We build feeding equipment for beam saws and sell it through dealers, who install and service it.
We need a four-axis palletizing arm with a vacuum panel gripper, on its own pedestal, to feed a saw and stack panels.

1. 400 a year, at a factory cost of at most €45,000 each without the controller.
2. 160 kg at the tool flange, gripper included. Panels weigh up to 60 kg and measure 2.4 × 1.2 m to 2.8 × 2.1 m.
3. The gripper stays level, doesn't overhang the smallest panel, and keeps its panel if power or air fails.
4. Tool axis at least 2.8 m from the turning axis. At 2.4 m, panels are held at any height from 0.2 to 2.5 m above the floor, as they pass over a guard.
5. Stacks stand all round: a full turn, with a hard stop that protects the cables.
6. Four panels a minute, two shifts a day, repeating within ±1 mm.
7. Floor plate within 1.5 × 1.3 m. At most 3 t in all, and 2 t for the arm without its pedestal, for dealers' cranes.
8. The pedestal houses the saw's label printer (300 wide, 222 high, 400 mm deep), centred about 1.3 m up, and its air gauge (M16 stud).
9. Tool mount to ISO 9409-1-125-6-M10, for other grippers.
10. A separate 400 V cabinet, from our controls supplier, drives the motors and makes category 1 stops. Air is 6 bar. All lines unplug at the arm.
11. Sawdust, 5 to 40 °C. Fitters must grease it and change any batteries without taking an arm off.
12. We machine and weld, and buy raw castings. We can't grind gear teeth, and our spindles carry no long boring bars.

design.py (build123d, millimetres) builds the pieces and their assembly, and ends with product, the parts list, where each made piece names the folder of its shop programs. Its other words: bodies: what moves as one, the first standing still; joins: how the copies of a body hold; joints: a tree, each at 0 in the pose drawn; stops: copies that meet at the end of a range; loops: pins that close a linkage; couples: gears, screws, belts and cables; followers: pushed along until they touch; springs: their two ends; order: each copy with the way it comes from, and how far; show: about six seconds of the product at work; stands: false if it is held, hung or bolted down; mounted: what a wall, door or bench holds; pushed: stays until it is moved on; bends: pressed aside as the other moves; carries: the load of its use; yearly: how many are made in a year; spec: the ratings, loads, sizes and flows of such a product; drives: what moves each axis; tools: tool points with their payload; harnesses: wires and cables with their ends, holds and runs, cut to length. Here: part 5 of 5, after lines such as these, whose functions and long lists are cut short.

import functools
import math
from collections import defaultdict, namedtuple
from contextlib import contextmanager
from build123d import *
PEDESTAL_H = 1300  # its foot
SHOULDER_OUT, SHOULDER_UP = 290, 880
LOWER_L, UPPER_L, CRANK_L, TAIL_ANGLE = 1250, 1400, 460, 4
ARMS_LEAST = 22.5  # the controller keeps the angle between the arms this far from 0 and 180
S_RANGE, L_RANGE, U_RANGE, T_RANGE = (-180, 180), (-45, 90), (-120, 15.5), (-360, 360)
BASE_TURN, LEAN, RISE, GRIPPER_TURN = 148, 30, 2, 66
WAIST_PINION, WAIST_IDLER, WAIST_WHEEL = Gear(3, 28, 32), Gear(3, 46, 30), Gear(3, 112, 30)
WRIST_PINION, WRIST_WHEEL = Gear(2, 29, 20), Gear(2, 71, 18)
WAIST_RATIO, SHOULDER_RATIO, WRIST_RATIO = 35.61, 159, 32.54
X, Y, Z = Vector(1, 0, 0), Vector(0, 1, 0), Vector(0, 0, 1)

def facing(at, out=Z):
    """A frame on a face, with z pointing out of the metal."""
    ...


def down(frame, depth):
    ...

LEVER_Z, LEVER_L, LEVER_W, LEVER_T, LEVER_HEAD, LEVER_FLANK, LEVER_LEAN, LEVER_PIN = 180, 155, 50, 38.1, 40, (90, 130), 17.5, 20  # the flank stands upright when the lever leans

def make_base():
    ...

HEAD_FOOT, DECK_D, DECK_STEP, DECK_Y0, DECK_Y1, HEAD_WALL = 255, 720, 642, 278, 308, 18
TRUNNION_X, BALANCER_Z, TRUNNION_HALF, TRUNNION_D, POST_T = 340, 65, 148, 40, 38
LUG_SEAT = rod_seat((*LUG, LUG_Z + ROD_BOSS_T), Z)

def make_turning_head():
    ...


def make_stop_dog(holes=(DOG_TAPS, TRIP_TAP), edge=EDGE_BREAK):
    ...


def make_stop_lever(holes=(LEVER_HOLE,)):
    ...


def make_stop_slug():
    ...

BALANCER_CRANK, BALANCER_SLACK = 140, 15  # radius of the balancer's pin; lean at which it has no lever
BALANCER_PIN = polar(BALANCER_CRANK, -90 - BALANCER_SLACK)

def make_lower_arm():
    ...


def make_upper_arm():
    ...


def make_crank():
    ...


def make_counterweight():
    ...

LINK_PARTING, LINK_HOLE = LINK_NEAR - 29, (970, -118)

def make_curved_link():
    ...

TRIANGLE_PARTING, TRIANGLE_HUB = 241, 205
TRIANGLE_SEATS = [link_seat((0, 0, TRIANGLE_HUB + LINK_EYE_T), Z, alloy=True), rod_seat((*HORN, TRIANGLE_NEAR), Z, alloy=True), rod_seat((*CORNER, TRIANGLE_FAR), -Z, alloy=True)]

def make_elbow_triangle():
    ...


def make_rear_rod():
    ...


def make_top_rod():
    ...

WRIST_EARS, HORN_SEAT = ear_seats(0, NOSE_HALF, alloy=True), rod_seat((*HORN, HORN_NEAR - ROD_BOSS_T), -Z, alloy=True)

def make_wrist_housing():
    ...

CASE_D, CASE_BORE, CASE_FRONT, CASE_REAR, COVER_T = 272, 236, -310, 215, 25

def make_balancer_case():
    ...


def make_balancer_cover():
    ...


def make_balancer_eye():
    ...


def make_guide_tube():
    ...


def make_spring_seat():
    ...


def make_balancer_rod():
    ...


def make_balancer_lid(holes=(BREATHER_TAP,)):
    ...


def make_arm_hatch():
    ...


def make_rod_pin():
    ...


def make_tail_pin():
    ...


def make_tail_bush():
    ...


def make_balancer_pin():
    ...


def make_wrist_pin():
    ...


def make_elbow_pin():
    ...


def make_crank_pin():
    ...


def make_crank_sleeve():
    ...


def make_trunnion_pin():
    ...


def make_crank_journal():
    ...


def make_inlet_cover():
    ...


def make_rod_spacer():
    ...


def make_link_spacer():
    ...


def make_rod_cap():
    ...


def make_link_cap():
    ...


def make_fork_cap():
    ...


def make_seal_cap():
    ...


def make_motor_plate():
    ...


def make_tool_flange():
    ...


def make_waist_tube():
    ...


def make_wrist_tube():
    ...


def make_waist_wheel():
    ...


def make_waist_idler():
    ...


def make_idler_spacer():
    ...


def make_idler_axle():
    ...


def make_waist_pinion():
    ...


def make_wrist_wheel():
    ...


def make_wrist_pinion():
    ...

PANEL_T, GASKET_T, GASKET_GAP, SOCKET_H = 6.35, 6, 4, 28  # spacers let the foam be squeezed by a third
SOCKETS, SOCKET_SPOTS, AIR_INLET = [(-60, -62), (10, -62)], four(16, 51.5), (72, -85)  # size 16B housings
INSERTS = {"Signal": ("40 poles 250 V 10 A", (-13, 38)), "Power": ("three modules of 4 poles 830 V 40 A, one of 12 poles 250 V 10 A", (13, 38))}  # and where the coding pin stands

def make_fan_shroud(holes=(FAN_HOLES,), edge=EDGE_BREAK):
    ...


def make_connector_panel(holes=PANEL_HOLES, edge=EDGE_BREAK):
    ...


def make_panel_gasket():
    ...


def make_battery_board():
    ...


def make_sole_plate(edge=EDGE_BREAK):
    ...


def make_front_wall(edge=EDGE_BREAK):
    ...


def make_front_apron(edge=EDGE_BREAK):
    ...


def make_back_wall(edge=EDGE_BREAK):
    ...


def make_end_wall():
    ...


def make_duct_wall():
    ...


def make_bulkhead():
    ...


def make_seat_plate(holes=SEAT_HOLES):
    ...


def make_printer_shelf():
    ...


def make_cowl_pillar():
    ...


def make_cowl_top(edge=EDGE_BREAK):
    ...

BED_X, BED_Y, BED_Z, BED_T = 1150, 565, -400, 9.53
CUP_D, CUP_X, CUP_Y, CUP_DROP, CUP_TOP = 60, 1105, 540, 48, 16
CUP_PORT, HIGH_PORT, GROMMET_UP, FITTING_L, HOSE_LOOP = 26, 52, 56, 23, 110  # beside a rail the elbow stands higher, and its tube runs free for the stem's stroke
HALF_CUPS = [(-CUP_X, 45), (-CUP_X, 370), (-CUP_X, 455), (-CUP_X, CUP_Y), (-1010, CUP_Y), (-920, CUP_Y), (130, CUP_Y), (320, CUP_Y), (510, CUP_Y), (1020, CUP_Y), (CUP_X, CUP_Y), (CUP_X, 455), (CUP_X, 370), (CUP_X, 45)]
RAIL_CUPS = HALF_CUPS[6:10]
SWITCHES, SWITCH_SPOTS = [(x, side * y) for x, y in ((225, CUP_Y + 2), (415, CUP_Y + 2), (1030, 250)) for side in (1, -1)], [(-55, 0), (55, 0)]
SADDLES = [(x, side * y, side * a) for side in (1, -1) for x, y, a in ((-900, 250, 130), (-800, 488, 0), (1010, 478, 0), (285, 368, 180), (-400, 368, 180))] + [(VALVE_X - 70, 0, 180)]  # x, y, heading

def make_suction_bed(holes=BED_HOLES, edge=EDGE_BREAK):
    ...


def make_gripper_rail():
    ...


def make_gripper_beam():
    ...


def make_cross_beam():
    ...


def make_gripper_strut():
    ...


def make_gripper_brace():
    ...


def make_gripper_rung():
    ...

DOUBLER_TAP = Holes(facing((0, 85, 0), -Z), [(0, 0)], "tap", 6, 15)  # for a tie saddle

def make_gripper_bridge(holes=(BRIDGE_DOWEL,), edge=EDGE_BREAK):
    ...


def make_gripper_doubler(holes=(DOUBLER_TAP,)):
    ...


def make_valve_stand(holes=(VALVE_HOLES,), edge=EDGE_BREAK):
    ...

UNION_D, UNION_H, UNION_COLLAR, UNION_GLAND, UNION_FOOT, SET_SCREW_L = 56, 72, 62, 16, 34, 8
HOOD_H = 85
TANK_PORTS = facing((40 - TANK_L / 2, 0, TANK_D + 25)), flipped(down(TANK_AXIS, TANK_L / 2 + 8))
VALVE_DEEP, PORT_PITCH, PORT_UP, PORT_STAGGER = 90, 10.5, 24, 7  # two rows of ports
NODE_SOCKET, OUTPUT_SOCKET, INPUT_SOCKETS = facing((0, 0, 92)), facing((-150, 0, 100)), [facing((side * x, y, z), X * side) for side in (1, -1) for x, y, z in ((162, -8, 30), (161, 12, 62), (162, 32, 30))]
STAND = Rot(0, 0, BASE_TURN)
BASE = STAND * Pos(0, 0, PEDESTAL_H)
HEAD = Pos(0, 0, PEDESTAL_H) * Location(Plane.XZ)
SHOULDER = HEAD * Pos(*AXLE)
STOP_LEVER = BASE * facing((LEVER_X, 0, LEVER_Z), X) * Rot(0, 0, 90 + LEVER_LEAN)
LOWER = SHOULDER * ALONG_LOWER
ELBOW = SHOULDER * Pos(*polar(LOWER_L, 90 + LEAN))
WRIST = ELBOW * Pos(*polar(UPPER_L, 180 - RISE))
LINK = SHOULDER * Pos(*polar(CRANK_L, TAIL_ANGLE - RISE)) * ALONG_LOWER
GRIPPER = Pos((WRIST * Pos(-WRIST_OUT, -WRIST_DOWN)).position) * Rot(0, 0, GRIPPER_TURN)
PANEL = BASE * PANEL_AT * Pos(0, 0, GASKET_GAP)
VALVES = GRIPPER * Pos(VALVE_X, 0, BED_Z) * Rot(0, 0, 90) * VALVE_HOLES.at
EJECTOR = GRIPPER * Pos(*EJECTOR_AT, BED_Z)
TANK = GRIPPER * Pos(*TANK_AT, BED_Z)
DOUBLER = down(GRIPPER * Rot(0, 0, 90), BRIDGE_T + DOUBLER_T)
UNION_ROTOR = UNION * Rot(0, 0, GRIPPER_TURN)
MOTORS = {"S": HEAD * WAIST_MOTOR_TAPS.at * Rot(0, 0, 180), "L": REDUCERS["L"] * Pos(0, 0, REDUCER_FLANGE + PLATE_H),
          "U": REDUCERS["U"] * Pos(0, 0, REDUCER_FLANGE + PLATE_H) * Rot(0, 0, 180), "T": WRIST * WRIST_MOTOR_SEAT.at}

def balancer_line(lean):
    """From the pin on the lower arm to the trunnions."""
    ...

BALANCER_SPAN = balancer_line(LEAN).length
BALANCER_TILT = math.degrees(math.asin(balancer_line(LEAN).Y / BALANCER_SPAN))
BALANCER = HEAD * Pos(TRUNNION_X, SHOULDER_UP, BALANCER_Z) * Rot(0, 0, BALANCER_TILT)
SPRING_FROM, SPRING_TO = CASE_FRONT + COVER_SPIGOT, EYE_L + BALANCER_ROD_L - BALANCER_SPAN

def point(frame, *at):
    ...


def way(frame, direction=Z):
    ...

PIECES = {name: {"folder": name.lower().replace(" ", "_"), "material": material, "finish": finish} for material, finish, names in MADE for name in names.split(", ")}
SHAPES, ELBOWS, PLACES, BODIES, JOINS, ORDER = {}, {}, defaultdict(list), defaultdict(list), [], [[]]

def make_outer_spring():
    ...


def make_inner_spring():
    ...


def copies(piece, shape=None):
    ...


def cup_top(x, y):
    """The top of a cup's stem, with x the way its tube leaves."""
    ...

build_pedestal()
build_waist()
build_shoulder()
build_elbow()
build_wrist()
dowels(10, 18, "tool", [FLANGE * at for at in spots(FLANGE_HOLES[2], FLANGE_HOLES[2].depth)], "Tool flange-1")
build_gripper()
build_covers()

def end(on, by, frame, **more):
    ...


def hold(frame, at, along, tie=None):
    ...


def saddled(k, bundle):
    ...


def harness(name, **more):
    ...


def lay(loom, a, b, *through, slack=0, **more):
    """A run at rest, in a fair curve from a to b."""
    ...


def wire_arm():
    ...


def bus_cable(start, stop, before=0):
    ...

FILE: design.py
def wire_gripper():
    on_bed = lambda x, y, up: point(GRIPPER, x, y, BED_Z + up)
    loom = harness("Tool", holds={"hub": hold(DOUBLER * DOUBLER_TAP.at, (0, 0, 16), -Y, f"Tie saddle-{len(SADDLES) + 2}"), "bed": saddled(len(SADDLES) - 1, 14)},  # all of it turns with the gripper
                   cables=[bus_cable("ring", "bus"), {"kind": "PU hose", "d": 8, "from": "union", "to": "fill"}, {"kind": "PU hose", "d": 8, "from": "draw", "to": "ejector"}])
    loom["ends"].update(union=end("Rotary union rotor-1", "lead", UNION_ROTOR * facing((0, -8, -UNION_GLAND), -Z)), ring=end("Rotary union rotor-1", "lead", UNION_ROTOR * facing((0, 10, -UNION_GLAND), -Z)),
                        fill=end("Air reservoir-1", "fitting", TANK * TANK_PORTS[0]), draw=end("Air reservoir-1", "fitting", TANK * TANK_PORTS[1]),
                        bus=end("Valve terminal-1", "M12 5", VALVES * NODE_SOCKET), ejector=end("Vacuum ejector-1", "fitting", EJECTOR * facing((30, 110, 30), Y)))
    for name, y in (("union", -8), ("ring", 10)):
        lay(loom, name, "hub", point(GRIPPER, 0, y, 60), point(GRIPPER, -5, y, -10))
    lay(loom, "hub", "fill", on_bed(-155, -35, 310), on_bed(-125, -190, 235))
    lay(loom, "hub", "bed", on_bed(-160, 0, 310), on_bed(-240, 0, 160), on_bed(-400, 0, 30))
    lay(loom, "draw", "bed", on_bed(-270, -190, 45), on_bed(-400, -25, 20))
    lay(loom, "bed", "ejector")
    lay(loom, "bed", "bus", on_bed(-650, 0, 120), on_bed(-610, 0, 300), on_bed(-530, 0, 345))
    for k, (side, name) in enumerate(((1, "Left"), (-1, "Right"))):
        loom, duct = harness(name + " vacuum tubes"), {"in": f"Gripper rail-{k + 1}"}
        loom["holds"].update(gather=saddled(5 * k, 29), rail=saddled(5 * k + 1, 29), tip=saddled(5 * k + 2, 21))
        lay(loom, "gather", "rail", on_bed(-915, side * 405, 27), cover="ties")
        lay(loom, "rail", "tip", *[on_bed(x, side * 484, 34) for x in (-500, 0, 400, 800)], **duct)
        for n, (x, y) in enumerate(HALF_CUPS):
            valve, cup, beside = f"valve {n + 1}", f"cup {n + 1}", (x, y) in RAIL_CUPS
            loom["ends"][valve] = end("Valve terminal-1", "fitting", VALVES * facing((side * (15 + PORT_PITCH * n), VALVE_DEEP / 2, PORT_UP + PORT_STAGGER * (-1) ** n), Y))
            loom["ends"][cup] = end(ELBOWS[x, side * y], "fitting", cup_top(x, side * y) * facing((FITTING_L, 0, (HIGH_PORT if beside else CUP_PORT) - CUP_TOP), X))
            loom["cables"].append({"kind": "blue PU hose", "d": 8, "from": valve, "to": cup})
            lay(loom, valve, "gather", on_bed(-650, side * (60 + 6 * n), 110 + PORT_STAGGER * (-1) ** n))
            inside = (*[(u, 495, 24 + 8 * (n - 6)) for u in range(-650, x - 380, 150)], (x - 300, 492, 50), (x - HOSE_LOOP - 30, 486, GROMMET_UP), (x - HOSE_LOOP, 513, GROMMET_UP), (x - HOSE_LOOP + 30, 539, GROMMET_UP))
            lay(loom, "gather" if x < 0 else "rail" if beside else "tip", cup, *[on_bed(u, side * v, up) for u, v, up in inside if beside], **(duct if beside else {}))
        loom = harness(name + " sensor leads")
        loom["holds"].update(rib=saddled(5 * k + 3, 9), stand=saddled(5 * k + 4, 9))
        lay(loom, "rib", "stand", cover="ties")
        for n, (x, y) in enumerate(SWITCHES[k::2]):
            sensor, socket = f"sensor {n + 1}", f"input {n + 1}"
            loom["ends"][sensor] = end(f"Panel sensor-{2 * n + k + 1}", "lead", GRIPPER * Pos(x + (-35 if n else 35), y + side * 11, BED_Z + 42))
            loom["ends"][socket] = end("Valve terminal-1", "M8 4", VALVES * INPUT_SOCKETS[3 * k + n], keyed="numbered sleeves")
            loom["cables"].append({"kind": "3x0.25 PUR cable", "d": 4, "from": sensor, "to": socket, "cores": [["TOOL_24V", "1", "1", "brown", 0.02], ["TOOL_0V", "3", "3", "blue", 0.02], [f"PANEL_{3 * k + n + 1}", "4", "4", "black", 0.01]]})
            lay(loom, sensor, "rib", *([on_bed(975, side * 310, 55), on_bed(880, side * 390, 28), on_bed(600, side * 390, 16)] if n == 2 else [on_bed(290 + 100 * n, side * 505, 104), on_bed(345 + 45 * n, side * 425, 60)]))
            lay(loom, "stand", socket, on_bed(-500, side * 345, 90), on_bed(-505, side * 255, 182))
    loom = harness("Vacuum main", ends={"ejector": end("Vacuum ejector-1", "fitting", EJECTOR * facing((62, 80, 70), X)), "terminal": end("Valve terminal-1", "fitting", VALVES * facing((-120, -VALVE_DEEP / 2, PORT_UP), -Y))},
                   cables=[{"kind": "PU hose", "d": 16, "from": "ejector", "to": "terminal"}])  # it also carries the blow-off air
    lay(loom, "ejector", "terminal", on_bed(-480, -170, 45), on_bed(-350, -135, 110))
    loom = harness("Ejector lead", ends={"ejector": end("Vacuum ejector-1", "lead", EJECTOR * Pos(40, 60, 112)), "output": end("Valve terminal-1", "M8 4", VALVES * OUTPUT_SOCKET, keyed="numbered sleeves")},
                   cables=[{"kind": "3x0.25 PUR cable", "d": 4, "from": "ejector", "to": "output", "cores": [["BLOW_OFF", "2", "2", "white", 0.1], ["TOOL_0V", "3", "3", "blue", 0.2], ["AIR_OFF", "4", "4", "black", 0.1]]}])
    lay(loom, "ejector", "output", on_bed(-650, -220, 270), on_bed(-530, -170, 335))


def wire_supply():
    """The controller's cables and the air line hang from the panel to the floor."""
    outside = PANEL * Pos(0, 0, PANEL_T)
    lines = [(name + " cable", kind, d, end(name + " socket-1", "heavy-duty", outside * Pos(*at, SOCKET_H + HOOD_H), drawn=name + " plug-1", amps=amps, keyed="coding pin and unlike inserts"), at[0])
             for name, at, (kind, d, amps) in zip(INSERTS, SOCKETS, (("12x2x0.34 cable, each pair screened", 18, 10), ("10x6+3x1.5+10x0.75 screened power cable", 24, 40)))]
    for k, (name, kind, d, plug, y) in enumerate(lines + [("Air line", "black PU hose", 10, end("Air inlet-1", "fitting", outside * Pos(*AIR_INLET, 26)), AIR_INLET[0])]):
        loom = harness(name, ends={"base": plug, "cabinet": {"by": "open", "at": point(STAND, 680, y, 20), "out": [0, 0, 1]}}, cables=[{"kind": kind, "d": d, "from": "base", "to": "cabinet"}])
        long, bend = (1425, [(680, -30)]) if k == 2 else (1490, [(785, 65), (830, -45)])
        loom["runs"].append(["base", long, *[point(BASE, x, y, z) for x, z in bend], point(STAND, 720, y, 600), "cabinet"])


HARNESSES = []
wire_arm()
wire_gripper()
wire_supply()


# ---- Motion
def hinge(name, on, moves, frame, span=None, **more):
    return {"name": name, "type": "hinge", "on": on, "moves": moves, "at": point(frame), "axis": way(frame), **({"range": sorted(span)} if span else {}), **more}


def pinned(a, b, frame):
    return {"between": [a, b], "at": point(frame), "axis": way(frame)}


def geared(follows, drive, ratio, *between, **more):
    return {"follows": follows, "drive": drive, "ratio": ratio, "between": list(between), **more}


# The ranges are the bare arm's. The controller ties L to U by ARMS_LEAST and keeps the wide gripper off head and pedestal
L_SPAN, U_SPAN = [a - LEAN for a in L_RANGE], [RISE - a for a in U_RANGE]
ELBOW_SPAN = [90 + LEAN + RISE - a for a in (ARMS_LEAST, 180 - ARMS_LEAST)]
BALANCER_SWING = math.ceil(math.degrees(math.asin(BALANCER_CRANK / (TRUNNION_X + SHOULDER_OUT))))
WAIST_AXIS = Pos(0, 0, PEDESTAL_H + HEAD_FOOT)
JOINTS = [hinge("S", "base", "head", down(WAIST_AXIS, 40), [a + BASE_TURN for a in S_RANGE]),
          hinge("L", "head", "lower arm", SHOULDER * Pos(0, 0, 200), L_SPAN, after={"U": RISE + ARMS_LEAST}),
          hinge("U", "head", "crank", SHOULDER * Pos(0, 0, -235), U_SPAN, after={"L": -sum(U_RANGE) / 2 - LEAN}),
          hinge("elbow", "lower arm", "upper arm", ELBOW, ELBOW_SPAN),
          hinge("link", "crank", "link", LINK * Pos(0, 0, LINK_PARTING), [-a for a in ELBOW_SPAN]),
          hinge("triangle", "upper arm", "triangle", ELBOW * Pos(0, 0, TRIANGLE_PARTING), [-a for a in U_SPAN]),
          hinge("rear rod", "head", "rear rod", HEAD * down(LUG_SEAT.at, 27), L_SPAN),
          hinge("top rod", "triangle", "top rod", ELBOW * down(TRIANGLE_SEATS[1].at, 27), U_SPAN),
          hinge("wrist", "upper arm", "wrist", WRIST, [-a for a in U_SPAN]),
          hinge("T", "wrist", "tool", GRIPPER * Pos(0, 0, 70), [a + 90 - GRIPPER_TURN for a in T_RANGE]),
          hinge("trunnion", "head", "balancer", BALANCER, [side * BALANCER_SWING - BALANCER_TILT for side in (1, -1)]),
          {"name": "balancer", "type": "slide", "on": "balancer", "moves": "balancer rod", "at": point(BALANCER, CASE_FRONT, 0), "axis": way(BALANCER, -X),
           "range": [math.floor(balancer_line(BALANCER_SLACK).length - BALANCER_SPAN), math.ceil(balancer_line(L_RANGE[1]).length - BALANCER_SPAN)]},
          hinge("stop lever", "base", "stop lever", STOP_LEVER, [-2 * LEVER_LEAN, 0]),
          hinge("S wheel", "head", "S wheel", WAIST_AXIS),
          hinge("S idler", "head", "S idler", PLACES["Waist idler"][0]),
          hinge("S rotor", "head", "S rotor", MOTORS["S"]),
          hinge("L rotor", "head", "L rotor", MOTORS["L"]),
          hinge("U rotor", "head", "U rotor", MOTORS["U"]),
          hinge("T wheel", "wrist", "T wheel", PLACES["Wrist wheel"][0]),
          hinge("T rotor", "wrist", "T rotor", MOTORS["T"])]
LOOPS = [pinned("link", "upper arm", LINK * Pos(LOWER_L, 0, LINK_PARTING)), pinned("rear rod", "triangle", ELBOW * down(TRIANGLE_SEATS[2].at, 27)),
         pinned("top rod", "wrist", WRIST * down(HORN_SEAT.at, 27)), pinned("balancer rod", "lower arm", LOWER * Pos(*BALANCER_PIN, BALANCER_Z))]
COUPLES = [geared("S wheel", "S", -WAIST_RATIO, "Waist reducer hub-1", "Waist reducer carrier-1", unit=True),
           geared("S idler", "S wheel", -WAIST_WHEEL.teeth / WAIST_IDLER.teeth, "Waist idler-1", "Waist wheel-1"),
           geared("S rotor", "S idler", -WAIST_IDLER.teeth / WAIST_PINION.teeth, "Waist pinion-1", "Waist idler-1"),
           geared("L rotor", "L", SHOULDER_RATIO, "Shoulder input gear-1", "Shoulder reducer carrier-1", unit=True),
           geared("U rotor", "U", -SHOULDER_RATIO, "Shoulder input gear-2", "Shoulder reducer carrier-2", unit=True),
           geared("T wheel", "T", WRIST_RATIO, "Wrist reducer hub-1", "Wrist reducer carrier-1", unit=True),
           geared("T rotor", "T wheel", -WRIST_WHEEL.teeth / WRIST_PINION.teeth, "Wrist pinion-1", "Wrist wheel-1")]
# Motor torque x ratio x 0.85; S and T are held to what their reducers bear. With 160 kg at the flange, balancer, counterweight and
# levelling rods leave L 2100 and U 1900 N m to hold at most; each moves about 590 kg m2, and S up to 2900.
# The rated torque holds without end up to 1500 rpm; the top speed is reached for parts of a second, in the motors' intermittent range.
# S could do 140 degrees a second, but the cabinet's safety unit holds it to 85 at any reach, as the stop's slug covers no more.
# The last move of the show turns S back in 2 s, which is quicker than that; the arm itself takes 2.9.
DRIVES = [{"joint": "S", "by": ["Waist motor-1", "Waist motor rotor-1"], "rated": 3100, "peak": 7800, "speed": 140, "brake": True},
          {"joint": "L", "by": ["Shoulder motor-1", "Shoulder motor rotor-1"], "rated": 4730, "peak": 11800, "speed": 140, "brake": True},
          {"joint": "U", "by": ["Shoulder motor-2", "Shoulder motor rotor-2"], "rated": 4730, "peak": 11800, "speed": 140, "brake": True},
          {"joint": "T", "by": ["Wrist motor-1", "Wrist motor rotor-1"], "rated": 490, "peak": 1220, "speed": 305, "brake": True}]
# At -60 kPa the 28 cups hold 3850 N. With 60 kg the controller keeps to 3 m/s2 upward and 7 m/s2 sideways, which is 85 degrees a second of S at full reach
# and, at a friction of 0.5, a safety of 2.4. If the power fails, a reserve in the cabinet feeds drives and brakes
# for a second more, to stop within these limits; the brakes alone would give up to 18 m/s2 sideways, where the cups bear 25.
SHOW = [{"move": {"L": 18, "U": 42}, "seconds": 1.2}, {"move": {"L": -22, "U": 12}, "seconds": 1.5}, {"move": {"S": 185, "T": -180, "L": -5, "U": 30}, "seconds": 2.9},
        {"move": {"L": 32, "U": 62}, "seconds": 1.9}, {"move": {"L": -10, "U": 10}, "seconds": 0.8}, {"move": {"S": 0, "T": 0, "L": 0, "U": 0}, "seconds": 2}]

if __name__ == "__main__":
    assembly = Compound(children=[
        *copies("Sole plate", make_sole_plate()),  # Sole plate
        *copies("Bulkhead", make_bulkhead()),  # Bulkhead
        *copies("Duct wall", make_duct_wall()),  # Duct wall
        *copies("Seat plate", make_seat_plate()),  # Seat plate
        *copies("Front wall", make_front_wall()),  # Front wall
        *copies("Back wall", make_back_wall()),  # Back wall
        *copies("Printer shelf", make_printer_shelf()),  # Printer shelf
        *copies("End wall", make_end_wall()),  # End wall
        *copies("Front apron", make_front_apron()),  # Front apron
        *copies("Cowl pillar", make_cowl_pillar()),  # Cowl pillar
        *copies("Label printer"),  # Label printer
        *copies("Air gauge"),  # Air gauge
        *copies("Thin nut"),  # Thin nut
        *copies("Dowel 16x50"),  # Dowel 16x50
        *copies("Turning head", make_turning_head()),  # Turning head
        *copies("Waist idler", make_waist_idler()),  # Waist idler
        *copies("Idler spacer", make_idler_spacer()),  # Idler spacer
        *copies("Idler bearing outer"),  # Idler bearing outer
        *copies("Idler bearing inner"),  # Idler bearing inner
        *copies("Idler axle", make_idler_axle()),  # Idler axle
        *copies("Buffer"),  # Buffer
        *copies("Air swivel"),  # Air swivel
        *copies("Stop dog", make_stop_dog()),  # Stop dog
        *copies("Screw M16x65"),  # Screw M16x65
        *copies("Overrun dog"),  # Overrun dog
        *copies("Lip seal 100x125x12"),  # Lip seal 100x125x12
        *copies("Waist reducer case"),  # Waist reducer case
        *copies("Waist reducer carrier"),  # Waist reducer carrier
        *copies("Waist reducer hub"),  # Waist reducer hub
        *copies("O-ring 397"),  # O-ring 397
        *copies("O-ring 108"),  # O-ring 108
        *copies("Waist wheel", make_waist_wheel()),  # Waist wheel
        *copies("Screw M8x45"),  # Screw M8x45
        *copies("Screw M12x45"),  # Screw M12x45
        *copies("Base", make_base()),  # Base
        *copies("Dowel 16x40"),  # Dowel 16x40
        *copies("Stop slug", make_stop_slug()),  # Stop slug
        *copies("Screw M6x50"),  # Screw M6x50
        *copies("Stop lever", make_stop_lever()),  # Stop lever
        *copies("Lever shim"),  # Lever shim
        *copies("Lever pin"),  # Lever pin
        *copies("Waist tube", make_waist_tube()),  # Waist tube
        *copies("Unpainted screw M5x16"),  # Unpainted screw M5x16
        *copies("Earth lock washer"),  # Earth lock washer
        *copies("Earth screw"),  # Earth screw
        *copies("Drain plug"),  # Drain plug
        *copies("Overrun switch"),  # Overrun switch
        *copies("Switch wand"),  # Switch wand
        *copies("Screw M16x60"),  # Screw M16x60
        *copies("Screw M20x60"),  # Screw M20x60
        *copies("Waist motor"),  # Waist motor
        *copies("Waist motor rotor"),  # Waist motor rotor
        *copies("Waist pinion", make_waist_pinion()),  # Waist pinion
        *copies("End washer M12"),  # End washer M12
        *copies("Screw M12x30"),  # Screw M12x30
        *copies("Screw M12x40"),  # Screw M12x40
        *copies("End cover 160"),  # End cover 160
        *copies("Grease nipple"),  # Grease nipple
        *copies("Lower arm", make_lower_arm()),  # Lower arm
        *copies("Shoulder bearing outer"),  # Shoulder bearing outer
        *copies("Shoulder bearing inner"),  # Shoulder bearing inner
        *copies("Inlet cover", make_inlet_cover()),  # Inlet cover
        *copies("Balancer pin", make_balancer_pin()),  # Balancer pin
        *copies("Balancer case", make_balancer_case()),  # Balancer case
        *copies("Trunnion bearing outer"),  # Trunnion bearing outer
        *copies("Trunnion bearing inner"),  # Trunnion bearing inner
        *copies("Balancer rod", make_balancer_rod()),  # Balancer rod
        *copies("Spring seat", make_spring_seat()),  # Spring seat
        *copies("Outer spring", make_outer_spring()),  # Outer spring
        *copies("Inner spring", make_inner_spring()),  # Inner spring
        *copies("Balancer cover", make_balancer_cover()),  # Balancer cover
        *copies("Guide tube", make_guide_tube()),  # Guide tube
        *copies("Balancer bush"),  # Balancer bush
        *copies("Rod wiper"),  # Rod wiper
        *copies("Screw M8x40"),  # Screw M8x40
        *copies("Eye stud"),  # Eye stud
        *copies("Balancer eye", make_balancer_eye()),  # Balancer eye
        *copies("Eye bearing outer"),  # Eye bearing outer
        *copies("Eye bearing inner"),  # Eye bearing inner
        *copies("Balancer lid", make_balancer_lid()),  # Balancer lid
        *copies("Screw M6x20"),  # Screw M6x20
        *copies("Breather"),  # Breather
        *copies("Locknut M35"),  # Locknut M35
        *copies("Crank", make_crank()),  # Crank
        *copies("Crank journal", make_crank_journal()),  # Crank journal
        *copies("Grease nipple M10"),  # Grease nipple M10
        *copies("Curved link", make_curved_link()),  # Curved link
        *copies("Link bearing outer"),  # Link bearing outer
        *copies("Link bearing inner"),  # Link bearing inner
        *copies("Circlip"),  # Circlip
        *copies("Crank pin", make_crank_pin()),  # Crank pin
        *copies("Crank sleeve", make_crank_sleeve()),  # Crank sleeve
        *copies("Screw M12x25"),  # Screw M12x25
        *copies("Friction shim"),  # Friction shim
        *copies("Shoulder reducer case"),  # Shoulder reducer case
        *copies("Shoulder reducer carrier"),  # Shoulder reducer carrier
        *copies("O-ring 281"),  # O-ring 281
        *copies("Screw M16x130"),  # Screw M16x130
        *copies("Motor plate", make_motor_plate()),  # Motor plate
        *copies("Screw M12x70"),  # Screw M12x70
        *copies("Grease plug"),  # Grease plug
        *copies("Shoulder motor"),  # Shoulder motor
        *copies("Shoulder motor rotor"),  # Shoulder motor rotor
        *copies("Shoulder input gear"),  # Shoulder input gear
        *copies("Screw M12x80"),  # Screw M12x80
        *copies("Trunnion pin", make_trunnion_pin()),  # Trunnion pin
        *copies("Screw M6x16"),  # Screw M6x16
        *copies("Upper arm", make_upper_arm()),  # Upper arm
        *copies("Elbow pin", make_elbow_pin()),  # Elbow pin
        *copies("Lip seal 60x90x10"),  # Lip seal 60x90x10
        *copies("Fork bearing outer"),  # Fork bearing outer
        *copies("Fork bearing inner"),  # Fork bearing inner
        *copies("Fork shim"),  # Fork shim
        *copies("Seal cap", make_seal_cap()),  # Seal cap
        *copies("Lip seal 50x65x8"),  # Lip seal 50x65x8
        *copies("Fork cap", make_fork_cap()),  # Fork cap
        *copies("Link spacer", make_link_spacer()),  # Link spacer
        *copies("Elbow triangle", make_elbow_triangle()),  # Elbow triangle
        *copies("Locknut M45"),  # Locknut M45
        *copies("Link cap", make_link_cap()),  # Link cap
        *copies("Tail bush", make_tail_bush()),  # Tail bush
        *copies("Tail pin", make_tail_pin()),  # Tail pin
        *copies("Screw M8x25"),  # Screw M8x25
        *copies("Counterweight", make_counterweight()),  # Counterweight
        *copies("Screw M20x70"),  # Screw M20x70
        *copies("Wrist housing", make_wrist_housing()),  # Wrist housing
        *copies("Wrist reducer case"),  # Wrist reducer case
        *copies("Wrist reducer carrier"),  # Wrist reducer carrier
        *copies("Wrist reducer hub"),  # Wrist reducer hub
        *copies("O-ring 179"),  # O-ring 179
        *copies("O-ring 90"),  # O-ring 90
        *copies("Wrist wheel", make_wrist_wheel()),  # Wrist wheel
        *copies("Screw M6x30"),  # Screw M6x30
        *copies("Screw M8x90"),  # Screw M8x90
        *copies("Tool flange", make_tool_flange()),  # Tool flange
        *copies("Wrist tube", make_wrist_tube()),  # Wrist tube
        *copies("Screw M10x40"),  # Screw M10x40
        *copies("Rotary union"),  # Rotary union
        *copies("Rotary union rotor"),  # Rotary union rotor
        *copies("Set screw"),  # Set screw
        *copies("Screw M6x45"),  # Screw M6x45
        *copies("Wrist motor"),  # Wrist motor
        *copies("Wrist motor rotor"),  # Wrist motor rotor
        *copies("Wrist pinion", make_wrist_pinion()),  # Wrist pinion
        *copies("End washer M8"),  # End washer M8
        *copies("Screw M8x20"),  # Screw M8x20
        *copies("Cable post"),  # Cable post
        *copies("Tie saddle"),  # Tie saddle
        *copies("Wrist pin", make_wrist_pin()),  # Wrist pin
        *copies("Rear rod", make_rear_rod()),  # Rear rod
        *copies("Rod pin", make_rod_pin()),  # Rod pin
        *copies("Rod spacer", make_rod_spacer()),  # Rod spacer
        *copies("Rod bearing outer"),  # Rod bearing outer
        *copies("Rod bearing inner"),  # Rod bearing inner
        *copies("Locknut M30"),  # Locknut M30
        *copies("Rod cap", make_rod_cap()),  # Rod cap
        *copies("Screw M5x16"),  # Screw M5x16
        *copies("Top rod", make_top_rod()),  # Top rod
        *copies("Dowel 10x18"),  # Dowel 10x18
        *copies("Gripper bridge", make_gripper_bridge()),  # Gripper bridge
        *copies("Gripper doubler", make_gripper_doubler()),  # Gripper doubler
        *copies("Gripper beam", make_gripper_beam()),  # Gripper beam
        *copies("Gripper rail", make_gripper_rail()),  # Gripper rail
        *copies("Cross beam", make_cross_beam()),  # Cross beam
        *copies("Gripper strut", make_gripper_strut()),  # Gripper strut
        *copies("Gripper rung", make_gripper_rung()),  # Gripper rung
        *copies("Gripper brace", make_gripper_brace()),  # Gripper brace
        *copies("Suction bed", make_suction_bed()),  # Suction bed
        *copies("Valve stand", make_valve_stand()),  # Valve stand
        *copies("Suction cup"),  # Suction cup
        *copies("Cup elbow"),  # Cup elbow
        *copies("Long cup elbow"),  # Long cup elbow
        *copies("Grommet"),  # Grommet
        *copies("Air reservoir"),  # Air reservoir
        *copies("Screw M6x14"),  # Screw M6x14
        *copies("Valve terminal"),  # Valve terminal
        *copies("Screw M6x25"),  # Screw M6x25
        *copies("Stop nut"),  # Stop nut
        *copies("Vacuum ejector"),  # Vacuum ejector
        *copies("Panel sensor"),  # Panel sensor
        *copies("Thick washer"),  # Thick washer
        *copies("Fan shroud", make_fan_shroud()),  # Fan shroud
        *copies("Clinch nut"),  # Clinch nut
        *copies("Cooling fan"),  # Cooling fan
        *copies("Screw M4x45"),  # Screw M4x45
        *copies("Eyebolt"),  # Eyebolt
        *copies("Cowl top", make_cowl_top()),  # Cowl top
        *copies("Screw M8x16"),  # Screw M8x16
        *copies("Panel gasket", make_panel_gasket()),  # Panel gasket
        *copies("Gasket spacer"),  # Gasket spacer
        *copies("Connector panel", make_connector_panel()),  # Connector panel
        *copies("Standoff"),  # Standoff
        *copies("Battery board", make_battery_board()),  # Battery board
        *copies("Screw M3x6"),  # Screw M3x6
        *copies("Signal socket"),  # Signal socket
        *copies("Power socket"),  # Power socket
        *copies("Screw M4x10"),  # Screw M4x10
        *copies("Earth bar"),  # Earth bar
        *copies("Air inlet"),  # Air inlet
        *copies("Arm hatch", make_arm_hatch()),  # Arm hatch
        *copies("Signal plug"),  # Signal plug
        *copies("Power plug"),  # Power plug
    ])

product = {
    "name": "Four-axis palletizing robot with vacuum panel gripper",
    "yearly": 400,
    "pieces": PIECES,
    "bodies": dict(BODIES),
    "joins": JOINS,
    "joints": JOINTS,
    "loops": LOOPS,
    "stops": [{"joint": "stop lever", "at": at, "between": ["Stop lever-1", slug]} for at, slug in ((-2 * LEVER_LEAN, "Stop slug-1"), (0, "Stop slug-2"))],
    "followers": [{"joint": "stop lever", "between": ["Stop lever-1", "Stop dog-1"], "pushed": True}],
    "couples": COUPLES,
    "drives": DRIVES,
    "springs": [{"copy": name, "from": ["balancer", point(BALANCER, SPRING_FROM, 0)], "to": ["balancer rod", point(BALANCER, SPRING_TO, 0)]} for name in ("Outer spring-1", "Inner spring-1")],
    "tools": [{"on": "Suction bed-1", "at": point(GRIPPER, 0, 0, BED_Z - BED_T - CUP_DROP), "payload_kg": 60}],  # the heaviest panel
    "carries": [{"on": ["Suction bed-1"], "newtons": 590}],
    "bends": [["Switch wand-1", "Overrun dog-1"]],
    "harnesses": HARNESSES,
    "order": ORDER[0],
    "show": SHOW,
    "stands": False,
    "mounted": ["Sole plate-1"],  # by eight M20 anchors that belong to the floor
    "spec": {"grams": 2513000,  # the arm's 1700 kg, and an estimate of 88 for the gripper and 725 for the pedestal
             "volts": 400,
             "mates": [["Tool flange-1", "PCD 125"]],
             "flows": [{"of": "air", "bar": 6, "in": point(PANEL, *AIR_INLET, PANEL_T + 22), "out": point(PANEL, *AIR_INLET, PANEL_T - 18), "bore": 5}]},  # the inlet only; hoses lead on to ejector, valves and cups
}
